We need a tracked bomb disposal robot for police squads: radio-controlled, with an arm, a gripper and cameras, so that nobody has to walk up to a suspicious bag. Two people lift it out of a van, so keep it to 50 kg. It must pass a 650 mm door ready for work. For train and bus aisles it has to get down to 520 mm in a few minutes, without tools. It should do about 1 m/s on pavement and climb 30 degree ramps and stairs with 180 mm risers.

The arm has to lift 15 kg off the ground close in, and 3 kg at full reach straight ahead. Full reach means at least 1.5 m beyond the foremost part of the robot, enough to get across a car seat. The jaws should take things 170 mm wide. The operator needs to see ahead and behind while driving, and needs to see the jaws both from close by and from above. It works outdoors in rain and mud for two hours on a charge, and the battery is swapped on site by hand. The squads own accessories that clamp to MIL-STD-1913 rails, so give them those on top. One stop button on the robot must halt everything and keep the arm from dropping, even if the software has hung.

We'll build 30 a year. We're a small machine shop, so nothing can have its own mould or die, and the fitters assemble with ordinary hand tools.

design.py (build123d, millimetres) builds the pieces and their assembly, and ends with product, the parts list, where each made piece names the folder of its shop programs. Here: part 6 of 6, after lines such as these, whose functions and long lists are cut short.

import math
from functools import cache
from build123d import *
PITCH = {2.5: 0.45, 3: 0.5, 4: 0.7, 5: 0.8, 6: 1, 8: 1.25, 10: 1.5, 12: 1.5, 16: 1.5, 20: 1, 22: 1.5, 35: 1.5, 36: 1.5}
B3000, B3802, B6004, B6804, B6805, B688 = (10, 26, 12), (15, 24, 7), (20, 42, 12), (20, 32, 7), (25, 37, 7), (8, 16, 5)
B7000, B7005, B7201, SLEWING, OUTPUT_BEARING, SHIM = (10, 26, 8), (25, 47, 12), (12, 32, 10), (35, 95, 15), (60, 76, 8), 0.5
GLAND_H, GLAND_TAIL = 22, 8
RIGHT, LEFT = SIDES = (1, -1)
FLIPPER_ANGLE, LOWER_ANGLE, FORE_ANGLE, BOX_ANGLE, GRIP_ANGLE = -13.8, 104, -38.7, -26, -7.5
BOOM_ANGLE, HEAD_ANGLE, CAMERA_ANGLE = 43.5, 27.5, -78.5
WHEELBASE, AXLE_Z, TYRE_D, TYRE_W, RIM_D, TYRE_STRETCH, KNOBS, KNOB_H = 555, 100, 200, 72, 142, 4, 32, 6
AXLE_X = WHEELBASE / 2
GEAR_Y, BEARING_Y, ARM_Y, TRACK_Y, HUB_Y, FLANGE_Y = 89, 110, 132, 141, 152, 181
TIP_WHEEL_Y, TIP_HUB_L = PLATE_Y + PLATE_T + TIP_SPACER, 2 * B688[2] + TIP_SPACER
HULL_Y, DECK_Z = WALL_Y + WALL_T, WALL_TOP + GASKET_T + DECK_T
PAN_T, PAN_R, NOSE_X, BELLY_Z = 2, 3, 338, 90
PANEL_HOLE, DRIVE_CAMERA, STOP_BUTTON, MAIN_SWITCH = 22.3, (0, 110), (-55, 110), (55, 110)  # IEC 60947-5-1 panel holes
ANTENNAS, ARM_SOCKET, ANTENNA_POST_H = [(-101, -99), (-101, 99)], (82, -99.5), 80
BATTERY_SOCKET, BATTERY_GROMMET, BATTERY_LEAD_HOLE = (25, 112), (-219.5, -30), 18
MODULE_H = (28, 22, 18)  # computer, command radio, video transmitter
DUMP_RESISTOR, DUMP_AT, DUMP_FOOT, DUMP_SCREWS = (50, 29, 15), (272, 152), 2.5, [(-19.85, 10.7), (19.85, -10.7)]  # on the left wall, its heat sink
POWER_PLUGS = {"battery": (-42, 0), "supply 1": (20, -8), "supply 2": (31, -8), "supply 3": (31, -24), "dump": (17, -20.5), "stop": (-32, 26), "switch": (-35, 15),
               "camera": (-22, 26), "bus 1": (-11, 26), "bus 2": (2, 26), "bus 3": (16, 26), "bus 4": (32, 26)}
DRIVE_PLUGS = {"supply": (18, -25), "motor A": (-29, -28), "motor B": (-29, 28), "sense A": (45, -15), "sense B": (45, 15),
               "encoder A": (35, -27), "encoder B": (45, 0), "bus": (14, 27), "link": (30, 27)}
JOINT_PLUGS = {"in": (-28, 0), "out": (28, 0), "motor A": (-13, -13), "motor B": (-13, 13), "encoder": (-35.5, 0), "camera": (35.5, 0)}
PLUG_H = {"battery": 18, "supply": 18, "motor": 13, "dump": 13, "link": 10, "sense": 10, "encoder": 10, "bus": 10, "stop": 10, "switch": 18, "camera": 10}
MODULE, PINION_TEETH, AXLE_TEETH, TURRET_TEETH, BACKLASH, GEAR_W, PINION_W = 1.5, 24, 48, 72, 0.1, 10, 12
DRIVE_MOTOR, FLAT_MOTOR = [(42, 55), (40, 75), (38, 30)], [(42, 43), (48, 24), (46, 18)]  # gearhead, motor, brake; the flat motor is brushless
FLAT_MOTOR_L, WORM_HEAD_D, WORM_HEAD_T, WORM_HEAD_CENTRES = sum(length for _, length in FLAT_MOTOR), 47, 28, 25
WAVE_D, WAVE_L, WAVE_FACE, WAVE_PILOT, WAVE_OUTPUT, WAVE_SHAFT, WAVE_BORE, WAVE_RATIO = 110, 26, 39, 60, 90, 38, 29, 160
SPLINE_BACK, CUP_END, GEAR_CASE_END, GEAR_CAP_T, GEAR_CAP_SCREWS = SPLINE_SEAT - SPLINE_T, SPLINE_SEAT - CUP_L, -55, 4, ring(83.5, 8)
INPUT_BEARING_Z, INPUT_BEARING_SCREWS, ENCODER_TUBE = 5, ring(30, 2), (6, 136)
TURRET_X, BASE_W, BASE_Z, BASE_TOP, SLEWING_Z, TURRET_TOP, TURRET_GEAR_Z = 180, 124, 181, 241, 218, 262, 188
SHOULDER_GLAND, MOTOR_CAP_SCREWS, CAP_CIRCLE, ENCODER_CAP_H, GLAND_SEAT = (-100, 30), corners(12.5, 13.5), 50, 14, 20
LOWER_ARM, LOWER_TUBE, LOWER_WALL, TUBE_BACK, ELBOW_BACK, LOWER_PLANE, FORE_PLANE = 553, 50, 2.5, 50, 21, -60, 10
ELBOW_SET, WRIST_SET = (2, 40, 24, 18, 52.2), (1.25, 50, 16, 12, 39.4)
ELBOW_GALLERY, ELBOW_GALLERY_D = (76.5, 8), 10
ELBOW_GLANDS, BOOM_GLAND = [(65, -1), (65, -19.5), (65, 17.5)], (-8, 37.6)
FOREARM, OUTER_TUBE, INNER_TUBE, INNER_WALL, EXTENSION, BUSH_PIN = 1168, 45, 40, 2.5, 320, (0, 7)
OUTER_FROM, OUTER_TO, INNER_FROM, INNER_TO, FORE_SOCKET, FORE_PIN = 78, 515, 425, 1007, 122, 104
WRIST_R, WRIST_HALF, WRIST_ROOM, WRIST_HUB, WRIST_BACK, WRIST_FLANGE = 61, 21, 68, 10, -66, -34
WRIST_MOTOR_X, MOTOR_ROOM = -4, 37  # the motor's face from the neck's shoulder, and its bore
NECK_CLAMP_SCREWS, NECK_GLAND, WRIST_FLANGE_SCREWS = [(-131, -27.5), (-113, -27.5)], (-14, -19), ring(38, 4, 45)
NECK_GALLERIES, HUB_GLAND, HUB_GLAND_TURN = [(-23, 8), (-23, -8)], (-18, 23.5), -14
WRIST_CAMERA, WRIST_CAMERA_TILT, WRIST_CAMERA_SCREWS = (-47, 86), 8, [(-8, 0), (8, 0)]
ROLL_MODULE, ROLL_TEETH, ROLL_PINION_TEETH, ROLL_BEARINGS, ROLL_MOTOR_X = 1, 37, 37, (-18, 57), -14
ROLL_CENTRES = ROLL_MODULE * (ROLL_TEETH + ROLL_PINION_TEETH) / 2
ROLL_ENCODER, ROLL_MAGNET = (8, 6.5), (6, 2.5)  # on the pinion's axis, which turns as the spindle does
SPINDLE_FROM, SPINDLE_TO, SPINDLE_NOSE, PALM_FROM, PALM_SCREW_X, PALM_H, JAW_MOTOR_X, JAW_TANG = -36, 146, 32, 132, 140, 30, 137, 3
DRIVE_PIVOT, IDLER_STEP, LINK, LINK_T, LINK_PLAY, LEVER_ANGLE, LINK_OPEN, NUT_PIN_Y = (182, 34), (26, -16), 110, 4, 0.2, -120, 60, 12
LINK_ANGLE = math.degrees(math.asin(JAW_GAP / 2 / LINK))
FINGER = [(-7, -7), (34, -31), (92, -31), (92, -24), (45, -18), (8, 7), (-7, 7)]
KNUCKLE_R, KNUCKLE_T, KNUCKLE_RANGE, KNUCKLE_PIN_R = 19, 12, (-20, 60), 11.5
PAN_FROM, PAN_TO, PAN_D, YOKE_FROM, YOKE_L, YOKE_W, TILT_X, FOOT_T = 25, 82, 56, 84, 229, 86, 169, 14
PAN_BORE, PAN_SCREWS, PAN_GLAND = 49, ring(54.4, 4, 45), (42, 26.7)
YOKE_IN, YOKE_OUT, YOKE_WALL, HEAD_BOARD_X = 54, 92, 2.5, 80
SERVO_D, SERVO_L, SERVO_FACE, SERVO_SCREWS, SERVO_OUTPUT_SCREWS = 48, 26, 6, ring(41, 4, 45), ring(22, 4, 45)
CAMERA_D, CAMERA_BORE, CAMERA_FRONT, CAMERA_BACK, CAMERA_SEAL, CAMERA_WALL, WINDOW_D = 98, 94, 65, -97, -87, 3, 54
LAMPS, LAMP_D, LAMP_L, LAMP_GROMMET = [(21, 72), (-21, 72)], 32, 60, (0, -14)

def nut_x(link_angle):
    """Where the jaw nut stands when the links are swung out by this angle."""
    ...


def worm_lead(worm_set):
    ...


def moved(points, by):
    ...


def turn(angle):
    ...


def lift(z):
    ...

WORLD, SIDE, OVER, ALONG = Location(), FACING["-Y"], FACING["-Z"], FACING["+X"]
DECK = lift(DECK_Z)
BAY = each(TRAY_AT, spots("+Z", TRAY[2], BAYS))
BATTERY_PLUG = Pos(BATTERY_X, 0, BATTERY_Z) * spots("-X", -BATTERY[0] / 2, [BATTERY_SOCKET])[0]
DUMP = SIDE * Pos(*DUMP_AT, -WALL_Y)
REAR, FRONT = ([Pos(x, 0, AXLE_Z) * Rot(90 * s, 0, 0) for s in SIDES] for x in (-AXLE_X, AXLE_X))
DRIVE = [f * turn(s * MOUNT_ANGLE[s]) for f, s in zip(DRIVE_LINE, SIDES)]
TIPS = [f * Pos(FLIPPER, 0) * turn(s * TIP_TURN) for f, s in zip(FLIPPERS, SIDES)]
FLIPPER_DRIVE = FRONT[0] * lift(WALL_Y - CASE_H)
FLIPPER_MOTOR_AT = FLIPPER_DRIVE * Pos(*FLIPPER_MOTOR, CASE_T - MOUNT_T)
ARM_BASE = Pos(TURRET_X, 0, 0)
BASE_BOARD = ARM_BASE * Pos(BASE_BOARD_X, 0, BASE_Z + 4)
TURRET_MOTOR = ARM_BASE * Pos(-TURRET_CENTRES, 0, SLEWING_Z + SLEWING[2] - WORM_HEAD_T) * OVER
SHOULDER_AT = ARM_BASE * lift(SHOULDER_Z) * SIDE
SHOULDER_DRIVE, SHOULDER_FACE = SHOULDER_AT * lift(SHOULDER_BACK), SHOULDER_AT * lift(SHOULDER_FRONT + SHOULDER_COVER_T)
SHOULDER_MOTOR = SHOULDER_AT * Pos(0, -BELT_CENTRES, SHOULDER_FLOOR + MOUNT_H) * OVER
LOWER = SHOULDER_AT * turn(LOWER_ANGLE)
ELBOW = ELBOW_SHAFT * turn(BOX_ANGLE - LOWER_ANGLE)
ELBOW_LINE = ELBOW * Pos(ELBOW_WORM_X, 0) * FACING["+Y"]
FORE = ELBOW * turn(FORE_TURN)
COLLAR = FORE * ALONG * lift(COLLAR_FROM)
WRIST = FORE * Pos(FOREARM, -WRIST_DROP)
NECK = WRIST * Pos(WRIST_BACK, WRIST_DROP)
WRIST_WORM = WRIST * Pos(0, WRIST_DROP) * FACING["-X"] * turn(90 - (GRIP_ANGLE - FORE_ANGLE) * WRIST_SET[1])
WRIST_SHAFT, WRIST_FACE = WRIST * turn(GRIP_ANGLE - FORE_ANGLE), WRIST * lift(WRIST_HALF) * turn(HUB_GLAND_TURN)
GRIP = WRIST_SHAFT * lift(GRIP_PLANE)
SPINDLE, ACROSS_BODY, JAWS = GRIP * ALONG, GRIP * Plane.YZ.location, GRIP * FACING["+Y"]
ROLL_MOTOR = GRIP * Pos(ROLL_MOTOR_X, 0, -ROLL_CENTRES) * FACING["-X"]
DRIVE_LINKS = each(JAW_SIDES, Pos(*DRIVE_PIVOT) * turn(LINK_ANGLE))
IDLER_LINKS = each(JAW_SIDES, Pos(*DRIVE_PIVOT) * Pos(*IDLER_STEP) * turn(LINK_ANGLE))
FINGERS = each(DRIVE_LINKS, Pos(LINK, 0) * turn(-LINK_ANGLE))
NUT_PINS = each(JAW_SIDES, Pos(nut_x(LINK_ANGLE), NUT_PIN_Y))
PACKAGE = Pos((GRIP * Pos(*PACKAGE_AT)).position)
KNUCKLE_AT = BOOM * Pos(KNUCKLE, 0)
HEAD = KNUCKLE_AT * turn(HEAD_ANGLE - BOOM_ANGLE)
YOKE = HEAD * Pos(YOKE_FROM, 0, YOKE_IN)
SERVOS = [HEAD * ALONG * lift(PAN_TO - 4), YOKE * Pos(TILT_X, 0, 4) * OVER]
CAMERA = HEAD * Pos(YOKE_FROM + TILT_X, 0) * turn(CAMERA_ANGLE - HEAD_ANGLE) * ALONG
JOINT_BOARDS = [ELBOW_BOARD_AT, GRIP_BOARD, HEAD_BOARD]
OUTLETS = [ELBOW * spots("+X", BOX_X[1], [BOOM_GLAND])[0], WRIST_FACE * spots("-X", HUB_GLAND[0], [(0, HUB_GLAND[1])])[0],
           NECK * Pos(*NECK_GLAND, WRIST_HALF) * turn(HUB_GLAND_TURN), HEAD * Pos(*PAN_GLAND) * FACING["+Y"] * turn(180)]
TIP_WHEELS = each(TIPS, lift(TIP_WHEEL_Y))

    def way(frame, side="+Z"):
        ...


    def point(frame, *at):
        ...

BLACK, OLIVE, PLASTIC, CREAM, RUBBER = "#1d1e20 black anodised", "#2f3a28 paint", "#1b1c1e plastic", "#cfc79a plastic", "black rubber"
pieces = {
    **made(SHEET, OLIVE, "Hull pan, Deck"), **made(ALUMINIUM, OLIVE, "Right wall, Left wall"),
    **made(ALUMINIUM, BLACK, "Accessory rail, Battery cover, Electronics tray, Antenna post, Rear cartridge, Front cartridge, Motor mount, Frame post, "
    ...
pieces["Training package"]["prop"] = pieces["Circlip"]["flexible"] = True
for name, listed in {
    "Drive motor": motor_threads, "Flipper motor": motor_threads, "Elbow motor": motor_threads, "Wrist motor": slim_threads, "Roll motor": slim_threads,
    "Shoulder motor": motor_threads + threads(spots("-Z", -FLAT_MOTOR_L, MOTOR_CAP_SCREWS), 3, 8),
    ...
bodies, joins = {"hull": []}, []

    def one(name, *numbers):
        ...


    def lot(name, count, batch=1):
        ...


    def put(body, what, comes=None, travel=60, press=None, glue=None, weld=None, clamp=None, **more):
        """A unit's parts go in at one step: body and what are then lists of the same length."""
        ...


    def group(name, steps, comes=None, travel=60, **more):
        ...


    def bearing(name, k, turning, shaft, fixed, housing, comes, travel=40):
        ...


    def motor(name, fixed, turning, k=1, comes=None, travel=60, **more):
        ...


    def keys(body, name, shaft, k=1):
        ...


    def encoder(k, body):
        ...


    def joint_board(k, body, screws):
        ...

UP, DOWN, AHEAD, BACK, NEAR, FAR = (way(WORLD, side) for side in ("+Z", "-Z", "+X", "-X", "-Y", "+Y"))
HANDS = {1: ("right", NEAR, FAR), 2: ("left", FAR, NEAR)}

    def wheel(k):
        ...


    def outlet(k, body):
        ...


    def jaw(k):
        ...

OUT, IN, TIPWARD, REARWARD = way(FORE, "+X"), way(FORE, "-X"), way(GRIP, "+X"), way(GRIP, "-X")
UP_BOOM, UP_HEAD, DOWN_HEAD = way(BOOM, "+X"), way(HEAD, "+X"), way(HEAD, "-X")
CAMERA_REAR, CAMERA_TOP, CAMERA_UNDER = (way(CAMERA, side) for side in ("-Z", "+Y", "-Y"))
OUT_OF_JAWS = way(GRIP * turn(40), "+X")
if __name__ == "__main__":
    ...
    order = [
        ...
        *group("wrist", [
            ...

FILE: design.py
            *group("gripper", [
                put("wrist", "Gripper body"), put("wrist", "Bearing spacer", TIPWARD, 90, glue="Gripper body-1"),
                motor("Roll motor", "wrist", "roll motor shaft", 1, TIPWARD, 110), put("wrist", lot("Roll motor screw", 4), REARWARD),
                bearing("Thin bearing", 3, "palm", "Spindle-1", "wrist", "Gripper body-1", REARWARD), bearing("Thin bearing", 4, "palm", "Spindle-1", "wrist", "Gripper body-1", TIPWARD),
                put("roll motor shaft", "Roll pinion", REARWARD, glue="Roll motor shaft-1"), put("roll motor shaft", "Roll magnet", REARWARD, glue="Roll motor shaft-1"),
                put("wrist", "Seal plate", TIPWARD), put("wrist", one("Wrist seal", 2), TIPWARD, press="Seal plate-1"), put("wrist", lot("Body screw", 4), TIPWARD),
                put("palm", "Spindle", TIPWARD, 120), *[put("palm", [copy], path=[[0, 3 * s, 0], [40 * v for v in REARWARD]]) for copy, s in zip(lot("Roll key", 2), SIDES)],
                put("palm", "Roll gear", REARWARD), put("palm", one("Lock nut", 3), REARWARD),
                put(["palm", "wrist"], one("Slip ring rotor") + one("Slip ring stator"), REARWARD, glue=["Spindle-1", "End plate-1"]),
                put("wrist", "End plate", REARWARD), put("wrist", lot("Body screw", 4, 2), REARWARD), put("wrist", "Roll encoder", REARWARD, glue="End plate-1"),
                put("wrist", lot("Board spacer", 4), FAR), *joint_board(2, "wrist", lot("Gripper board screw", 4)),
                put("wrist", "Board cover", FAR), put("wrist", lot("Board cover screw", 2), FAR),
                *group("grip drive", [put("palm", "Grip motor flange", press="Spindle-1"), motor("Grip motor", "palm", "lead screw", 1, REARWARD),
                                      put("palm", lot("Grip motor screw", 3), TIPWARD)], TIPWARD, 90),
                *group("palm", [put("palm", "Palm"), put("lead nut", "Lead nut", way(JAWS)), put("lead nut", lot("Nut pin", 2), way(JAWS), press="Lead nut-1"),
                                *group("lead screw", [put("lead screw", "Lead screw"), bearing("Thrust bearing", 1, "lead screw", "Lead screw-1", "palm", "Palm-1", TIPWARD, 80),
                                                      put("lead screw", "Circlip", TIPWARD, 80)], REARWARD, 100),
                                *jaw(1), *jaw(2)], TIPWARD),
                put("palm", "Palm screw", way(JAWS)), put("palm", one("Palm screw", 2), way(JAWS, "-Z")),
                put("wrist", "Wrist shaft", NEAR), put("wrist", lot("Wrist flange screw", 4), NEAR, 70),
                *group("wrist cap", [put("extension", "Wrist cap"), put("extension", "Wrist seal", FAR, press="Wrist cap-1"),
                                     bearing("Thin bearing", 2, "wrist", "Wrist shaft-1", "extension", "Wrist cap-1", NEAR)], NEAR),
                *keys("wrist", "Wrist key", WRIST_SHAFT), put("wrist", "Wrist wheel", NEAR)], FAR, 70),
            put("extension", one("Bearing cap screw", 6, 7, 8, 9), FAR, 130), put("wrist", one("Lock nut", 2), NEAR), put("wrist", one("Magnet ring", 5), NEAR, glue="Lock nut-2"),
            *group("wrist worm", [put("wrist worm", "Wrist worm"), bearing("Small bearing", 2, "wrist worm", "Wrist worm-1", "extension", "Wrist housing-1", IN)],
                   IN, 110, lead=worm_lead(WRIST_SET), at=point(WRIST_WORM)),
            *group("wrist neck", [put("extension", "Wrist neck", clamp="Inner tube-1"), motor("Wrist motor", "extension", "wrist worm", 1, IN, 160),
                                  put("extension", lot("Wrist motor screw", 4), OUT), outlet(3, "extension")], IN),
            put("extension", "Camera bracket", NEAR), put("extension", lot("Neck screw", 2) + one("Blanking screw", 3, 4, 5, 6, 7), NEAR),
            *group("wrist encoder", [put("extension", "Wrist encoder cap"), *encoder(5, "extension")], NEAR),
            put("extension", lot("Encoder cap screw", 4, 3), NEAR), outlet(2, "extension"), put("extension", "Wrist camera", FAR), put("extension", lot("Wrist camera screw", 2), NEAR)], OUT, 50),
        put("extension", lot("Neck clamp screw", 2), NEAR),

        put("forearm", "Boom bracket", NEAR), put("forearm", "Boom bolt", NEAR), put("forearm", "Boom tube", UP_BOOM, glue="Boom bracket-1"),
        put("forearm", "Knuckle socket", UP_BOOM, glue="Boom tube-1"),
        *group("pan drive", [put("head base", "Pan housing"), put(["head base", "yoke"], one("Servo case") + one("Servo output"), DOWN_HEAD, 70),
                             put("head base", lot("Servo screw", 4), UP_HEAD), outlet(4, "head base"),
                             put("head base", "Gland nut", path=[[20 * v for v in way(HEAD, "-Y")], [40 * v for v in DOWN_HEAD]]),
                             put("head base", "Pan base", DOWN_HEAD), put("head base", lot("Pan housing screw", 4), DOWN_HEAD),
                             put("head base", one("Dowel", 2), NEAR, press="Pan base-1")], FAR),
        put("head base", "Clamp lever", NEAR),
        put("yoke", "Yoke foot", UP_HEAD), put("yoke", lot("Servo output screw", 4), UP_HEAD), put("yoke", "Yoke arm", NEAR), put("yoke", lot("Yoke screw", 2), NEAR),
        put("yoke", "Yoke grommet", NEAR, 100, glue="Yoke foot-1"),
        put(["yoke", "camera"], one("Servo case", 2) + one("Servo output", 2), NEAR), put("yoke", lot("Servo screw", 4, 2), FAR),
        *joint_board(3, "yoke", lot("Board screw", 4, 6)), put("yoke", "Yoke lid", NEAR), put("yoke", lot("Yoke lid screw", 6), NEAR),
        put("camera", "Tilt saddle", FAR), put("camera", "Camera shell", FAR), put("camera", "Backing plate", CAMERA_REAR, 120),
        put("camera", lot("Servo output screw", 4, 2), FAR, 130), put("camera", lot("Access plug", 4), FAR, press="Camera shell-1"),
        put("camera", "Camera grommet", path=[[0, 42, 0], [130 * v for v in CAMERA_REAR]], glue="Backing plate-1"),
        put("camera", "Lamp holder", CAMERA_TOP), put("camera", lot("Lamp holder screw", 2), path=[[40 * v for v in CAMERA_UNDER], [160 * v for v in CAMERA_REAR]]),
        put("camera", one("Camera window") + one("Camera cradle"), CAMERA_REAR, 170, glue=["Camera shell-1", None]), put("camera", "Zoom camera", CAMERA_REAR, 170),
        put("camera", lot("Zoom camera screw", 2), CAMERA_UNDER, 30),
        put("camera", lot("Lamp", 2), way(CAMERA), 70, glue="Lamp holder-1"), put("camera", "Grommet", CAMERA_TOP, glue="Camera shell-1"),
        *group("camera lid", [put("camera", "Camera lid"), put("camera", "Camera lid seal", way(CAMERA))], CAMERA_REAR),
        put("camera", "Camera lid screw", CAMERA_TOP), put("camera", one("Camera lid screw", 2), CAMERA_UNDER, 30),
        put("hull", lot("Antenna", 2), UP), *wheel(1), *wheel(2), *wheel(3), *wheel(4),
        put("package", "Training package", OUT_OF_JAWS, 180),
    ]
    joins += [["Cable strap-1", "Lower tube-1", "tie"]]

    # ============================================================ Cables
    def cable(d, *legs, bend=15):
        """Each leg is a body, a frame and corners in that frame. The corners are rounded, to bend diameters where there is room."""
        on, at = zip(*[(body, (frame * Pos(*corner)).position) for body, frame, *more in legs for corner in more])
        ways, lengths = [(b - a).normalized() for a, b in zip(at, at[1:])], [(b - a).length for a, b in zip(at, at[1:])]
        turns = [0] + [math.tan(math.radians(a.get_angle(b)) / 2) for a, b in zip(ways, ways[1:])] + [0]
        room = [length / max(a + b, 0.001) for length, a, b in zip(lengths, turns, turns[1:])]
        stations = [(on[0], at[0], ways[0])]
        for k in range(1, len(at) - 1):
            setback = turns[k] * min(bend * d, room[k - 1], room[k])
            stations += [(on[k], at[k] - ways[k - 1] * setback, ways[k - 1]), (on[k], at[k] + ways[k] * setback, ways[k])]
        stations.append((on[-1], at[-1], ways[-1]))
        kept = stations[:1] + [a for a, b in zip(stations[1:], stations[2:]) if min((a[1] - b[1]).length, (a[1] - at[0]).length) > 0.6] + stations[-1:]
        return {"d": d, "finish": RUBBER, "through": [[body, [round(v, 2) for v in p], [round(v, 4) for v in w]] for body, p, w in kept]}

    def plug(body, frame, at, height, rise, aside=(0, 0)):
        """The leg that rises from a socket; back() turns it round."""
        return body, frame, (*at, height), (at[0] + aside[0], at[1] + aside[1], height + rise)

    def back(leg):
        return *leg[:2], *leg[:1:-1]

    def in_hull(*more):
        return "hull", WORLD, *more

    def power(name, rise=36):
        return plug("hull", BAY[2], POWER_PLUGS[name], PLUG_H[name.split()[0]], rise)

    def driver(k, name, rise=36, aside=(0, 0)):
        return plug("hull", [BAY[0], BAY[1], BASE_BOARD][k], DRIVE_PLUGS[name], PLUG_H[name.split()[0]], rise, aside)

    def joint(k, name, rise, aside=(0, 0), pin=0):
        return plug(("forearm", "wrist", "yoke")[k], JOINT_BOARDS[k], moved([JOINT_PLUGS[name]], (0, pin))[0], PLUG_H["bus"], rise, aside)

    def module(k, x, y=0, rise=30):
        return plug("hull", BAY[3 + k], (x, y), MODULE_H[k], rise)

    def arm_socket(x, y):
        return "hull", DECK * Pos(*ARM_SOCKET), (x, y, -34), (x, y, -9)

    def tail(frame, x, length):
        return "hull", frame, (x, 0, -length - 22), (x, 0, -length)

    def lower_arm(y, z=0):
        return "lower arm", LOWER * Pos(0, TUBE_BACK + y, LOWER_PLANE + LOWER_TUBE / 2 + 3 + z), (190, 0, 0), (225, 0, 0), (260, 0, 0), (375, 0, 0), (420, 10, 5), (495, 26, 13)

    def gallery(x, z):
        """Down through the elbow housing, and over the cross pin into the forearm."""
        x, z = moved([ELBOW_GALLERY], (x, z))[0]
        return ("forearm", ELBOW, (x, 62, z), (x, 48, z), (x, 5, z), (x, -10, z)), ("forearm", FORE, (FORE_SOCKET, 8, z))

    def head_bore(y, z, radius):
        return "yoke", HEAD, (PAN_TO - 20, y, z), (YOKE_FROM + 8.8, y, z), (YOKE_FROM + 8.8, y, z + radius), (YOKE_FROM + 8.8, y, YOKE_IN + 14), (YOKE_FROM + 8.8, y, YOKE_IN + 32)

    def tilt_bore(x, y):
        return "yoke", YOKE, (TILT_X - 10 + x, y, 35.5), (TILT_X + x, y, 35.5), (TILT_X + x, y, -11)

    DRIVE_MOTOR_L = sum(length for _, length in DRIVE_MOTOR)
    # Supply rails; each step down in the size of the wires has its fuse
    #   24 V, 30 A     battery, main fuse and two precharged stop relays in series on the power board: drive boards 1 and 2.
    #                  What the motors feed back into this rail above 32 V, a chopper burns in the dump resistor.
    #   24 V, 15 A     arm fuse on the power board: arm socket and drive board 3.
    #   24 V, 5 A      link fuse on drive board 3: joint board 1, and behind its fuse of 3 A joint boards 2 and 3.
    #   24 V, 5 A      logic fuse and main switch: the converters, and through the stop button the rail RUN.
    #   24 V, 1.4 A    RUN: both relays' coils, and by the bus cables and a fuse of 1 A on each drive board its brakes and the 12 V for its gates.
    #                  So key and stop button each close the brakes and shut the bridges by themselves, whatever relays and controllers do.
    #   24 V, 0.5 A    the switched output of each joint board.
    #   12 V, 2 x 2 A  converters on the power board, which stay on in a stop: computer and command radio; video transmitter and cameras.
    #   5 V, 1 A       a converter on each drive and joint board: controller, CAN and encoders.
    # Drivers and inputs; every channel measures and limits its current; each motor's cable also carries its own encoder or Hall sensors, and its brake if it has one
    #   Drive board 1 (2 x 15 A)      A left drive, B right drive, both with brakes
    #   Drive board 2 (2 x 15 A)      A turret and its joint encoder, through the arm socket; B flippers (three phases), brake and joint encoder
    #   Drive board 3 (2 x 15 A)      A shoulder, B elbow, both with three phases and brakes; both joint encoders by the cable to the shoulder's gland
    #   Joint board 1 (1.4 and 2.7 A) B wrist pitch and its joint encoder, through the forearm
    #   Joint board 2 (1.4 and 2.7 A) A grip, through the slip ring; B wrist roll, its encoder, and its brake on the switched output
    #   Joint board 3 (1.4 and 2.7 A) A camera pan, B camera tilt, each set to 0.65 A, and their output encoders; zoom and focus by the serial line; lamps
    #   Computer                      chooses the video transmitter's input, reads its inclinometer for the arm's load limit, and watches the relays for a weld
    # Leads inside the arm are threaded with bare crimped contacts; their keyed housings are clipped on afterwards. The round plug parts the arm from the hull.
    # A cable that ends on another is a branch of its loom; those in the forearm are coiled and drawn pulled straight
    cables = [
        cable(7, ("hull", BATTERY_PLUG, (0, 0, 14.5), (0, 0, 72)),
              in_hull((-267, BATTERY_GROMMET[1], 212), *[(*BATTERY_GROMMET, z) for z in (212, 189, 173, 150)], (-213, -76, 146), (-80, -76, 152)), back(power("battery", 32))),
        cable(6, power("supply 1", 40), back(driver(0, "supply", 40))),
        cable(6, power("supply 2", 28), back(driver(1, "supply", 22))),
        cable(5, power("supply 3", 26), in_hull((50, -70, 140)), arm_socket(-4, 0)),
        *[cable(3, power(f"bus {k + 1}", 42), back(driver(k, "bus", 42))) for k in (0, 1)],
        cable(3, power("bus 3", 48), in_hull((60, -40, 150)), arm_socket(0, 5)),
        cable(3, power("bus 4"), back(module(0, -25, 15, 18))),
        cable(3, module(0, -25, 25, 26), back(module(1, 25, -10, 32))),
        cable(3, module(0, 10, 25, 22), back(module(2, 10, 10, 32))),
        cable(3, power("camera", 52), back(module(2, -30, -20, 43))),
        cable(3, module(2, 10, -20, 42), in_hull((88, -50, 152)), arm_socket(4, 3)),
        cable(3, power("stop", 54), in_hull((-80, -61, 164), (-225, -61, 167), (-290, -68, 165), (-300, -55, 110), (-NOSE_X + 14.5, *STOP_BUTTON)), bend=5),
        cable(3, power("switch", 48), in_hull((-82, 58.5, 160), (-225, 58.5, 167), (-295, 66, 165), (-303, 55, 110), (-NOSE_X + 14.5, *MAIN_SWITCH)), bend=4),
        cable(3, in_hull((-NOSE_X + 16, *DRIVE_CAMERA), (-298, *DRIVE_CAMERA), (-275, 62, 167), (-60, 62, 167)), back(module(2, -30, -5, 46)), bend=5),
        cable(3, in_hull((NOSE_X - 16, *DRIVE_CAMERA), (309, *DRIVE_CAMERA), (302, 40, 135), (230, 65, 150)), back(module(2, 30, -5)), bend=5),
        *[cable(3, module(k, -32, 15, 28), in_hull((-74, 0.8 * y, 150), (x, y, 150), (x, y, DECK_Z - 17), (x, y, DECK_Z + ANTENNA_POST_H - 10)), bend=5)
          for k, (x, y) in zip((1, 2), ANTENNAS)],
        *[cable(d, driver(0, name + " A", rise), in_hull((-100, -84, z), (-200, -92, z)), tail(DRIVE[1], x, DRIVE_MOTOR_L), bend=5)
          for d, name, rise, x, z in ((5, "motor", 20, 8, 134), (3, "sense", 32, -8, 142))],
        *[cable(d, driver(0, name + " B", rise), in_hull((x - 60, 88, 134), (-180, 93, 104 + x)), tail(DRIVE[0], x, DRIVE_MOTOR_L), bend=5)
          for d, name, rise, x in ((5, "motor", 22, 8), (3, "sense", 26, -2))],
        *[cable(d, driver(1, name + " B", rise), in_hull((165, 30, 140)), tail(FLIPPER_MOTOR_AT, x, FLAT_MOTOR_L), bend=5) for d, name, rise, x in ((5, "motor", 28, 4), (3, "sense", 32, -4))],
        cable(2, driver(1, "encoder B", 46), in_hull((170, 96, 140), (235, 102.5, AXLE_Z), (AXLE_X - 20, 102.5, AXLE_Z))),
        cable(4, power("dump", 47), in_hull((60, 10, 163), (150, 60, 163)), ("hull", DUMP, (-65, 0, 8), (-DUMP_RESISTOR[0] / 2, 0, 8)), bend=5),
        *[cable(d, driver(1, name, rise), arm_socket(*at)) for d, name, rise, at in ((4, "motor A", 14, (-1, -5)), (3, "sense A", 22, (4, -1)), (2, "encoder A", 18, (3, -5)))],

        cable(8, in_hull((*ARM_SOCKET, DECK_Z + 74), (*ARM_SOCKET, 282), (40, -138, 282), (46, -118, 220), (46, -75, 220), (46, -52, 220))),
        cable(4, in_hull((46, -52, 220)), back(driver(2, "supply", 17))),
        cable(3, in_hull((46, -52, 220), (46, -42, 220), (30, -14, 218.5))),
        cable(2, in_hull((46, -52, 220), (46, -44, 220), (56, -20, 235), (52, 22, 235)), back(driver(2, "bus", 24))),
        cable(2, in_hull((46, -52, 220), (46, -44, 220), (95, -42, 184), (TURRET_X, -42, 183), (TURRET_X, -20, 182.5))),
        cable(6, driver(2, "motor A", 24), in_hull((70, -38, 210), (138, -36, 212), (138, -60, 212), (138, -85, 212), (138, -122, 212), (158, -128, 316), (108, -116, 316), (112, -100, 252), (88, -56, 252)),
              ("turret", SHOULDER_AT, (-96, *SHOULDER_GLAND), (-73, *SHOULDER_GLAND), (-36, *SHOULDER_GLAND), (-22, *SHOULDER_GLAND), (-13, -92, 48))),
        cable(3, driver(2, "sense A", 16), in_hull((88, -36, 211), (110, -37, 211))),
        cable(3, driver(2, "sense B", 12, (0, 24)), in_hull((56, 48, 211), (12, 38, 215), (12, 38, 230))),
        cable(3, driver(2, "encoder A", 12), in_hull((100, -46, 204), (140, -49, 204), (160, -49.5, 212), (175, -49.5, 212), (175, -59, 212), (175, -116, 212), (246, -116, 214), (246, -76, 220), (186, -94, 238)),
              ("turret", SHOULDER_FACE, (0, -118, 56), (-4, -45, 58), (0, -22, 58), (0, -1.8, 58), (0, -1.8, 42), (0, -1.8, 15.8), (0, -1.8, 8), (0, 11, 6))),
        cable(3, ("turret", SHOULDER_FACE, (0, 1.8, 12), (0, 1.8, 42), (0, 1.8, 56), (-26, 28, 52)), ("lower arm", LOWER, (70, 23, 20), (110, 28, -22)), lower_arm(-8, -2.5),
              ("forearm", ELBOW, (-60, -20, -38), (-60, 30, 0), (-49, *ELBOW_GLANDS[2]), (-37, *ELBOW_GLANDS[2]), (-12, *ELBOW_GLANDS[2]), (10, *ELBOW_GLANDS[2]), (11, 94, 15), (-2, 94, 31), (-2, 40, 31), (-2, 19.5, 34.5))),
        *[cable(6, start, in_hull((x, 38, 228), (x, 38, 263), *bow, (-35, 92 + y, 358), (-112, 78 + y, 364), (-80, 24 + y, 374), (52, 40 + y, 400)),
                ("lower arm", LOWER, (72, 92, -44 - y), (120, 76 + y, -36 - y)), lower_arm(y), ("forearm", ELBOW, *arch))
          for start, x, y, bow, arch in (
              (driver(2, "motor B", 8), 12, -3.2, [(12, 38, 277), (50, 62, 308), (22, 78, 338)],
               [(-60, -12, -42), (-68, 32, -12), (-53, *ELBOW_GLANDS[0]), (-37, *ELBOW_GLANDS[0]), (-11, *ELBOW_GLANDS[0]), (8, *ELBOW_GLANDS[0]), (28.5, 92, 0)]),
              (driver(2, "link", 9), 65, 3.2, [(65, 38, 280), (22, 62, 336)],
               [(-66, -20, -48), (-75, 34, -28), (-54, *ELBOW_GLANDS[1]), (-37, *ELBOW_GLANDS[1]), (-11, *ELBOW_GLANDS[1]), (17, *ELBOW_GLANDS[1]), (17, 118, -15), (17, 118, 26)]))],

        cable(4, joint(0, "motor B", 14), ("forearm", ELBOW, (22, 76, 12), (40, 72, 25), (66, 72, 25)), *gallery(0.8, -2.1), ("extension", NECK, (-130, 4, 0), (WRIST_MOTOR_X - 78, 4, 0))),
        cable(4, joint(0, "out", 12), ("forearm", ELBOW, (34, 68, 14), (46, 67, 26), (66, 66, 25)), *gallery(0.8, 2.1),
              ("extension", NECK, (-135, 0, -3), (-100, -4, -3), (-74, -22.5, -6), (-50, -23, -7), (NECK_GLAND[0] - 14, NECK_GLAND[1], -9), (*NECK_GLAND, -9), (*NECK_GLAND, WRIST_HALF + 2)),
              ("extension", OUTLETS[2], (0, 0, GLAND_H), (0, 0, GLAND_H + 30)), ("extension", OUTLETS[1], (0, 0, GLAND_H + 7), (0, 0, GLAND_H), (0, 0, -GLAND_TAIL))),
        cable(2, joint(0, "encoder", 22), ("forearm", ELBOW, (20, 70, 8), (30, 66.5, 14))),
        cable(3, ("extension", OUTLETS[1], (0, 0, GLAND_H + 1), (0, 0, GLAND_H + 14)), ("extension", WRIST, (-76, 50, 34), (-102, 62, 22), (-99, 80, 0)),
              ("extension", WRIST * Pos(*WRIST_CAMERA) * turn(WRIST_CAMERA_TILT), (-39, 0, 0))),

        cable(4, ("extension", WRIST_FACE, (HUB_GLAND[0] + GLAND_TAIL, 0, HUB_GLAND[1]), (2.5, 0, HUB_GLAND[1]), (2.5, 0, 5)),
              ("wrist", GRIP, (3, 0, 50), (3, 0, 36), (3, 0, 22.6), (-28, 0, 22.6), (-41, 0, 22.6), (-41, 6.5, 4), (-41, 6.5, -44), (-37.5, 1.5, -54), (-37.5, 1.5, -62), (-39, -2, -86.5), (-15, 6, -86.5), (-15, 6, -74))),
        cable(2, ("extension", WRIST_FACE, (HUB_GLAND[0] + GLAND_TAIL, 3, HUB_GLAND[1]), (0, 12, HUB_GLAND[1]), (0, 12, 9))),
        cable(2, joint(1, "motor A", 8), ("wrist", GRIP, (-24, 8, -82), (-35, -2.3, -78), (-35, -2.3, -56), (-42.5, -6.5, -42), (-42.5, -6.5, -14), (-40, 0, -2.5))),
        cable(2, joint(1, "encoder", 11, (5, 0)), ("wrist", GRIP, (-36.5, 0, -85), (-33, 0, -55), (-42.7, 0, -47), (-42.7, 0, -ROLL_CENTRES - ROLL_ENCODER[0] / 2))),
        cable(2, joint(1, "camera", 11), ("wrist", GRIP, (-27, 2, -86.5))),
        cable(2, joint(1, "motor B", 8), ("wrist", GRIP, (40, -8, -82), (56, 0, -82), (56, 0, -63), (56, 0, -ROLL_CENTRES - 14))),
        cable(3, ("palm", SPINDLE, (0, 0, SPINDLE_FROM + 26), (0, 0, JAW_MOTOR_X - 66))),

        cable(4, joint(0, "out", 14, (0, 0), -8), ("forearm", ELBOW, (26, 86, 12), (42, 86, 30), (66.2, 86, 37), (66.2, 50, 37), (66.2, *BOOM_GLAND)), ("forearm", OUTLETS[0], (0, 0, -GLAND_TAIL))),
        cable(4, ("forearm", OUTLETS[0], (0, 0, -GLAND_TAIL), (0, 0, GLAND_H), (0, 0, GLAND_H + 16)), ("forearm", ELBOW, (130, 62, 4), (112, 96, 10), (104, 150, 14)),
              ("head base", HEAD, (-42, 27, -14), (2, 60, -4)), ("head base", OUTLETS[3], (0, 0, GLAND_H + 15), (0, 0, GLAND_H), (0, 0, -GLAND_TAIL))),
        cable(4, ("head base", HEAD, (PAN_GLAND[0], PAN_GLAND[1] - GLAND_TAIL, 0), (PAN_GLAND[0] - 5, 0, -1), (PAN_TO - 29, 0, -1.6)), head_bore(0.6, -1.6, 13), back(joint(2, "in", 14))),
        cable(2, ("head base", HEAD, (PAN_TO - 4 - SERVO_L, -14, 2), (PAN_GLAND[0], -14, 2), (PAN_GLAND[0], -2, 1), (PAN_TO - 29, -2, 1)), head_bore(-2, 1, 7), back(joint(2, "motor A", 14))),
        cable(3, joint(2, "motor B", 10), ("yoke", YOKE, (125, 8, 27), (TILT_X - SERVO_D / 2, 0, 22))),
        cable(3, joint(2, "camera", 17), tilt_bore(1.6, 0), ("camera", CAMERA, (-25, 0, 0))),
        cable(2, joint(2, "encoder", 12), ("yoke", YOKE, (60, 18, 31), (125, 14, 27), (TILT_X - 22, 10, 22))),
        cable(3, joint(2, "camera", 17, (0, 0), -6), tilt_bore(-1.6, 0),
              ("camera", CAMERA, (-39, -1.5, 0.4), (-28, -1.5, 0.4), (-28, 0, -48), (0, 8, -56), (0, 33, -48), (0, 33, LAMP_GROMMET[1]), (0, 46, LAMP_GROMMET[1]), (0, 60, LAMP_GROMMET[1]))),
        *[cable(2, ("camera", CAMERA, (0, 60, LAMP_GROMMET[1]), (0, y, LAMP_GROMMET[1]), (x, y, LAMP_GROMMET[1]), (x, y, CAMERA_FRONT - LAMP_L))) for x, y in LAMPS],
    ]

    # ============================================================ Motion
    def hinge(name, on, moves, frame, side="+Z", limits=None, **more):
        return {"name": name, "type": "hinge", "on": on, "moves": moves, "at": point(frame), "axis": way(frame, side), **({"range": list(limits)} if limits else {}), **more}

    def rotor(body, on, frame, side="+Z"):
        return hinge(body, on, body, frame, side)

    def driven(joint, name, rated, peak, speed, k=1, **more):
        by = one("Servo case", k) + one("Servo output", k) if name == "Servo" else one(name, k) + one(name + " shaft", k)
        return {"joint": joint, "by": by, "rated": rated, "peak": peak, "speed": speed, **more}

    # Ranges are each joint's own; keeping the arm off the hull, the antennas and the ground is the controller's job.
    # So is tipping: the payload may go to full reach ahead, flippers down, but to the side only to 1.25 m.
    nut_range = [nut_x(a) - nut_x(LINK_ANGLE) for a in (0, LINK_OPEN)]
    joints = [
        hinge("flippers", "hull", "flippers", FRONT[0], limits=(-30 - FLIPPER_ANGLE, 90 - FLIPPER_ANGLE)),
        rotor("flipper input", "hull", FLIPPER_DRIVE), rotor("flipper motor shaft", "hull", FLIPPER_MOTOR_AT),
        hinge("turret", "hull", "turret", ARM_BASE * lift(SLEWING_Z + SLEWING[2] / 2), limits=(-150, 150)), rotor("turret motor shaft", "hull", TURRET_MOTOR, "-Z"),
        hinge("shoulder", "turret", "lower arm", SHOULDER_DRIVE * lift(GEAR_CASE_END + OUTPUT_BEARING[2] / 2), limits=(-25 - LOWER_ANGLE, 185 - LOWER_ANGLE)),
        rotor("shoulder input", "turret", SHOULDER_DRIVE * lift(INPUT_BEARING_Z + B3802[2] / 2)), rotor("shoulder motor shaft", "turret", SHOULDER_MOTOR, "-Z"),
        hinge("elbow", "lower arm", "forearm", ELBOW, limits=(LOWER_ANGLE - FORE_ANGLE - 170, LOWER_ANGLE - FORE_ANGLE + 100)), rotor("elbow worm", "forearm", ELBOW_LINE),
        {"name": "extension", "type": "slide", "on": "forearm", "moves": "extension", "at": point(COLLAR), "axis": OUT, "range": [-EXTENSION, 0], "holds_by": ["Collar-1", "Inner tube-1"]},
        hinge("wrist pitch", "extension", "wrist", WRIST, limits=(FORE_ANGLE - GRIP_ANGLE - 100, FORE_ANGLE - GRIP_ANGLE + 100)), rotor("wrist worm", "extension", WRIST_WORM),
        hinge("wrist roll", "wrist", "palm", SPINDLE), rotor("roll motor shaft", "wrist", ROLL_MOTOR, "-Z"), rotor("lead screw", "palm", SPINDLE * lift(SPINDLE_TO)),
        {"name": "grip", "type": "slide", "on": "palm", "moves": "lead nut", "at": point(JAWS, nut_x(LINK_ANGLE), 0, 0), "axis": TIPWARD, "range": nut_range},
        hinge("knuckle", "forearm", "head base", KNUCKLE_AT, limits=KNUCKLE_RANGE, holds_by=["Knuckle socket-1", "Pan base-1"]),
        hinge("camera pan", "head base", "yoke", SERVOS[0], limits=(-180, 180)),
        hinge("camera tilt", "yoke", "camera", SERVOS[1], "-Z", (HEAD_ANGLE - CAMERA_ANGLE - 180, HEAD_ANGLE - CAMERA_ANGLE)),
        {"name": "package", "type": "slide", "on": "palm", "moves": "package", "at": point(PACKAGE), "axis": OUT_OF_JAWS, "range": [0, 180], "loose": True},
    ]
    couples = [
        {"follows": "flipper input", "drive": "flippers", "ratio": WAVE_RATIO + 1, "between": ["Reducer input-1", "Reducer output-1"], "unit": True},
        {"follows": "flipper motor shaft", "drive": "flipper input", "between": ["Motor pulley-1", "Hollow pulley-1"], "belt": "Long timing belt-1"},
        {"follows": "turret motor shaft", "drive": "turret", "ratio": -TURRET_TEETH / PINION_TEETH, "between": ["Pinion-3", "Turret gear-1"]},
        {"follows": "shoulder input", "drive": "shoulder", "ratio": -WAVE_RATIO, "between": ["Wave generator-1", "Flexspline-1"], "unit": True},
        {"follows": "shoulder motor shaft", "drive": "shoulder input", "between": ["Motor pulley-2", "Input pulley-1"], "belt": "Timing belt-1"},
        {"follows": "elbow worm", "drive": "elbow", "ratio": ELBOW_SET[1], "between": ["Elbow worm-1", "Elbow wheel-1"]},
        {"follows": "wrist worm", "drive": "wrist pitch", "ratio": -WRIST_SET[1], "between": ["Wrist worm-1", "Wrist wheel-1"]},
        {"follows": "roll motor shaft", "drive": "wrist roll", "ratio": -ROLL_TEETH / ROLL_PINION_TEETH, "between": ["Roll pinion-1", "Roll gear-1"]},
        {"follows": "lead screw", "drive": "grip", "ratio": -360 / PITCH[10], "between": ["Lead screw-1", "Lead nut-1"]},
    ]
    loops = []
    for k, (hand, _, _) in HANDS.items():
        across = "-Z" if hand == "right" else "+Z"
        joints += [hinge(hand + " drive", "hull", hand + " rear axle", REAR[k - 1] * lift(HUB_Y), across), rotor(hand + " drive shaft", "hull", DRIVE[k - 1], across),
                   rotor(hand + " front hub", "flippers", FRONT[k - 1] * lift(FLANGE_Y), across), rotor(hand + " tip roller", "flippers", TIPS[k - 1] * lift(FLANGE_Y), across),
                   rotor(hand + " tip wheel", hand + " tip roller", TIP_WHEELS[k - 1] * lift(TIP_HUB_L / 2), across)]
        couples += [{"follows": hand + " drive shaft", "drive": hand + " drive", "ratio": -AXLE_TEETH / PINION_TEETH, "between": [f"Pinion-{k}", f"Axle gear-{k}"]},
                    {"follows": hand + " front hub", "drive": hand + " drive", "between": one("Track pulley", 2 + k, k), "belt": f"Track-{k}"},
                    {"follows": hand + " tip roller", "drive": hand + " front hub", "between": [f"Tip pulley-{k}", f"Flipper pulley-{k}"], "belt": f"Flipper belt-{k}"}]
    for k, hand in enumerate(("left", "right")):
        joints += [rotor(hand + " drive link", "palm", DRIVE_LINKS[k]), rotor(hand + " idler link", "palm", IDLER_LINKS[k]), rotor(hand + " jaw", hand + " drive link", FINGERS[k])]
        loops += [{"between": [hand + " drive link", "lead nut"], "type": "slot", "at": point(NUT_PINS[k]), "axis": way(JAWS), "along": way(DRIVE_LINKS[k] * turn(LEVER_ANGLE), "+X")},
                  {"between": [hand + " idler link", hand + " jaw"], "at": point(IDLER_LINKS[k], LINK, 0, 0), "axis": way(JAWS)}]

    product = {
        "name": "Tracked bomb disposal robot", "yearly": 30,
        "pieces": pieces, "bodies": bodies, "joins": joins, "joints": joints, "couples": couples, "loops": loops, "order": order, "cables": cables,
        "stops": [*[{"joint": "extension", "at": at, "between": ["Inner tube-1", "Key knob-1"]} for at in (-EXTENSION, 0)],
                  *[{"joint": "knuckle", "at": at, "between": ["Dowel-2", "Knuckle socket-1"]} for at in KNUCKLE_RANGE],
                  {"joint": "grip", "at": nut_range[0], "between": lot("Jaw pad", 2)}, {"joint": "grip", "at": nut_range[1], "between": ["Lead nut-1", "Palm-1"]}],
        # The shoulder's reducer takes a mean load of 281 N m, 484 repeated and 892 in a shock; its motor, 0.15 N m lasting, gives 257 through it.
        # Level and fully out, the arm asks 137 N m empty and 198 with its payload. The elbow's 110 N m take 0.14 N m of the same motor.
        "drives": [driven("right drive", "Drive motor", 14, 25, 570, 1, brake=True), driven("left drive", "Drive motor", 14, 25, 570, 2, brake=True),
                   driven("flippers", "Flipper motor", 85, 127, 20, brake=True), driven("turret", "Turret motor", 35, 50, 20),
                   driven("shoulder", "Shoulder motor", 220, 280, 10, brake=True), driven("elbow", "Elbow motor", 110, 130, 15, brake=True),
                   driven("wrist pitch", "Wrist motor", 35, 45, 25), driven("wrist roll", "Roll motor", 6, 12, 60, brake=True), driven("grip", "Grip motor", 1400, 2400, 2.5),
                   driven("camera pan", "Servo", 2, 4, 60, 1), driven("camera tilt", "Servo", 2, 4, 60, 2)],
        "tools": [{"on": "Jaw pad-1", "at": point(FINGERS[0], FINGER[2][0] - 15, -DRIVE_PIVOT[1], 0), "payload_kg": 3}],  # at full reach; 15 kg with the forearm in and the jaws down
        "rolls": {"along": AHEAD, "wheels": [["right drive", "Tyre-1"], ["left drive", "Tyre-2"], ["right front hub", "Tyre-3"], ["left front hub", "Tyre-4"],
                                             ["right tip wheel", "Tip tyre-1"], ["left tip wheel", "Tip tyre-2"]]},
        "show": [{"move": {"elbow": 28, "wrist pitch": -28, "camera tilt": 20, "flippers": 70}, "seconds": 1.3},
                 {"move": {"roll": -350, "turret": 35, "camera pan": -25}, "seconds": 1.5},
                 {"move": {"shoulder": -30, "elbow": 38, "wrist pitch": -8, "flippers": 0, "camera pan": 0}, "seconds": 1.3},
                 {"move": {"grip": 17}, "seconds": 0.8}, {"move": {"grip": 0}, "seconds": 0.6},
                 {"move": {"shoulder": 0, "elbow": 30, "wrist roll": 90, "turret": 0}, "seconds": 1.2}],
        "spec": {"grams": 45000, "size": [None, 580, 1340], "volts": 24, "watts": 220, "run_hours": 2, "use": "outdoor"},
    }
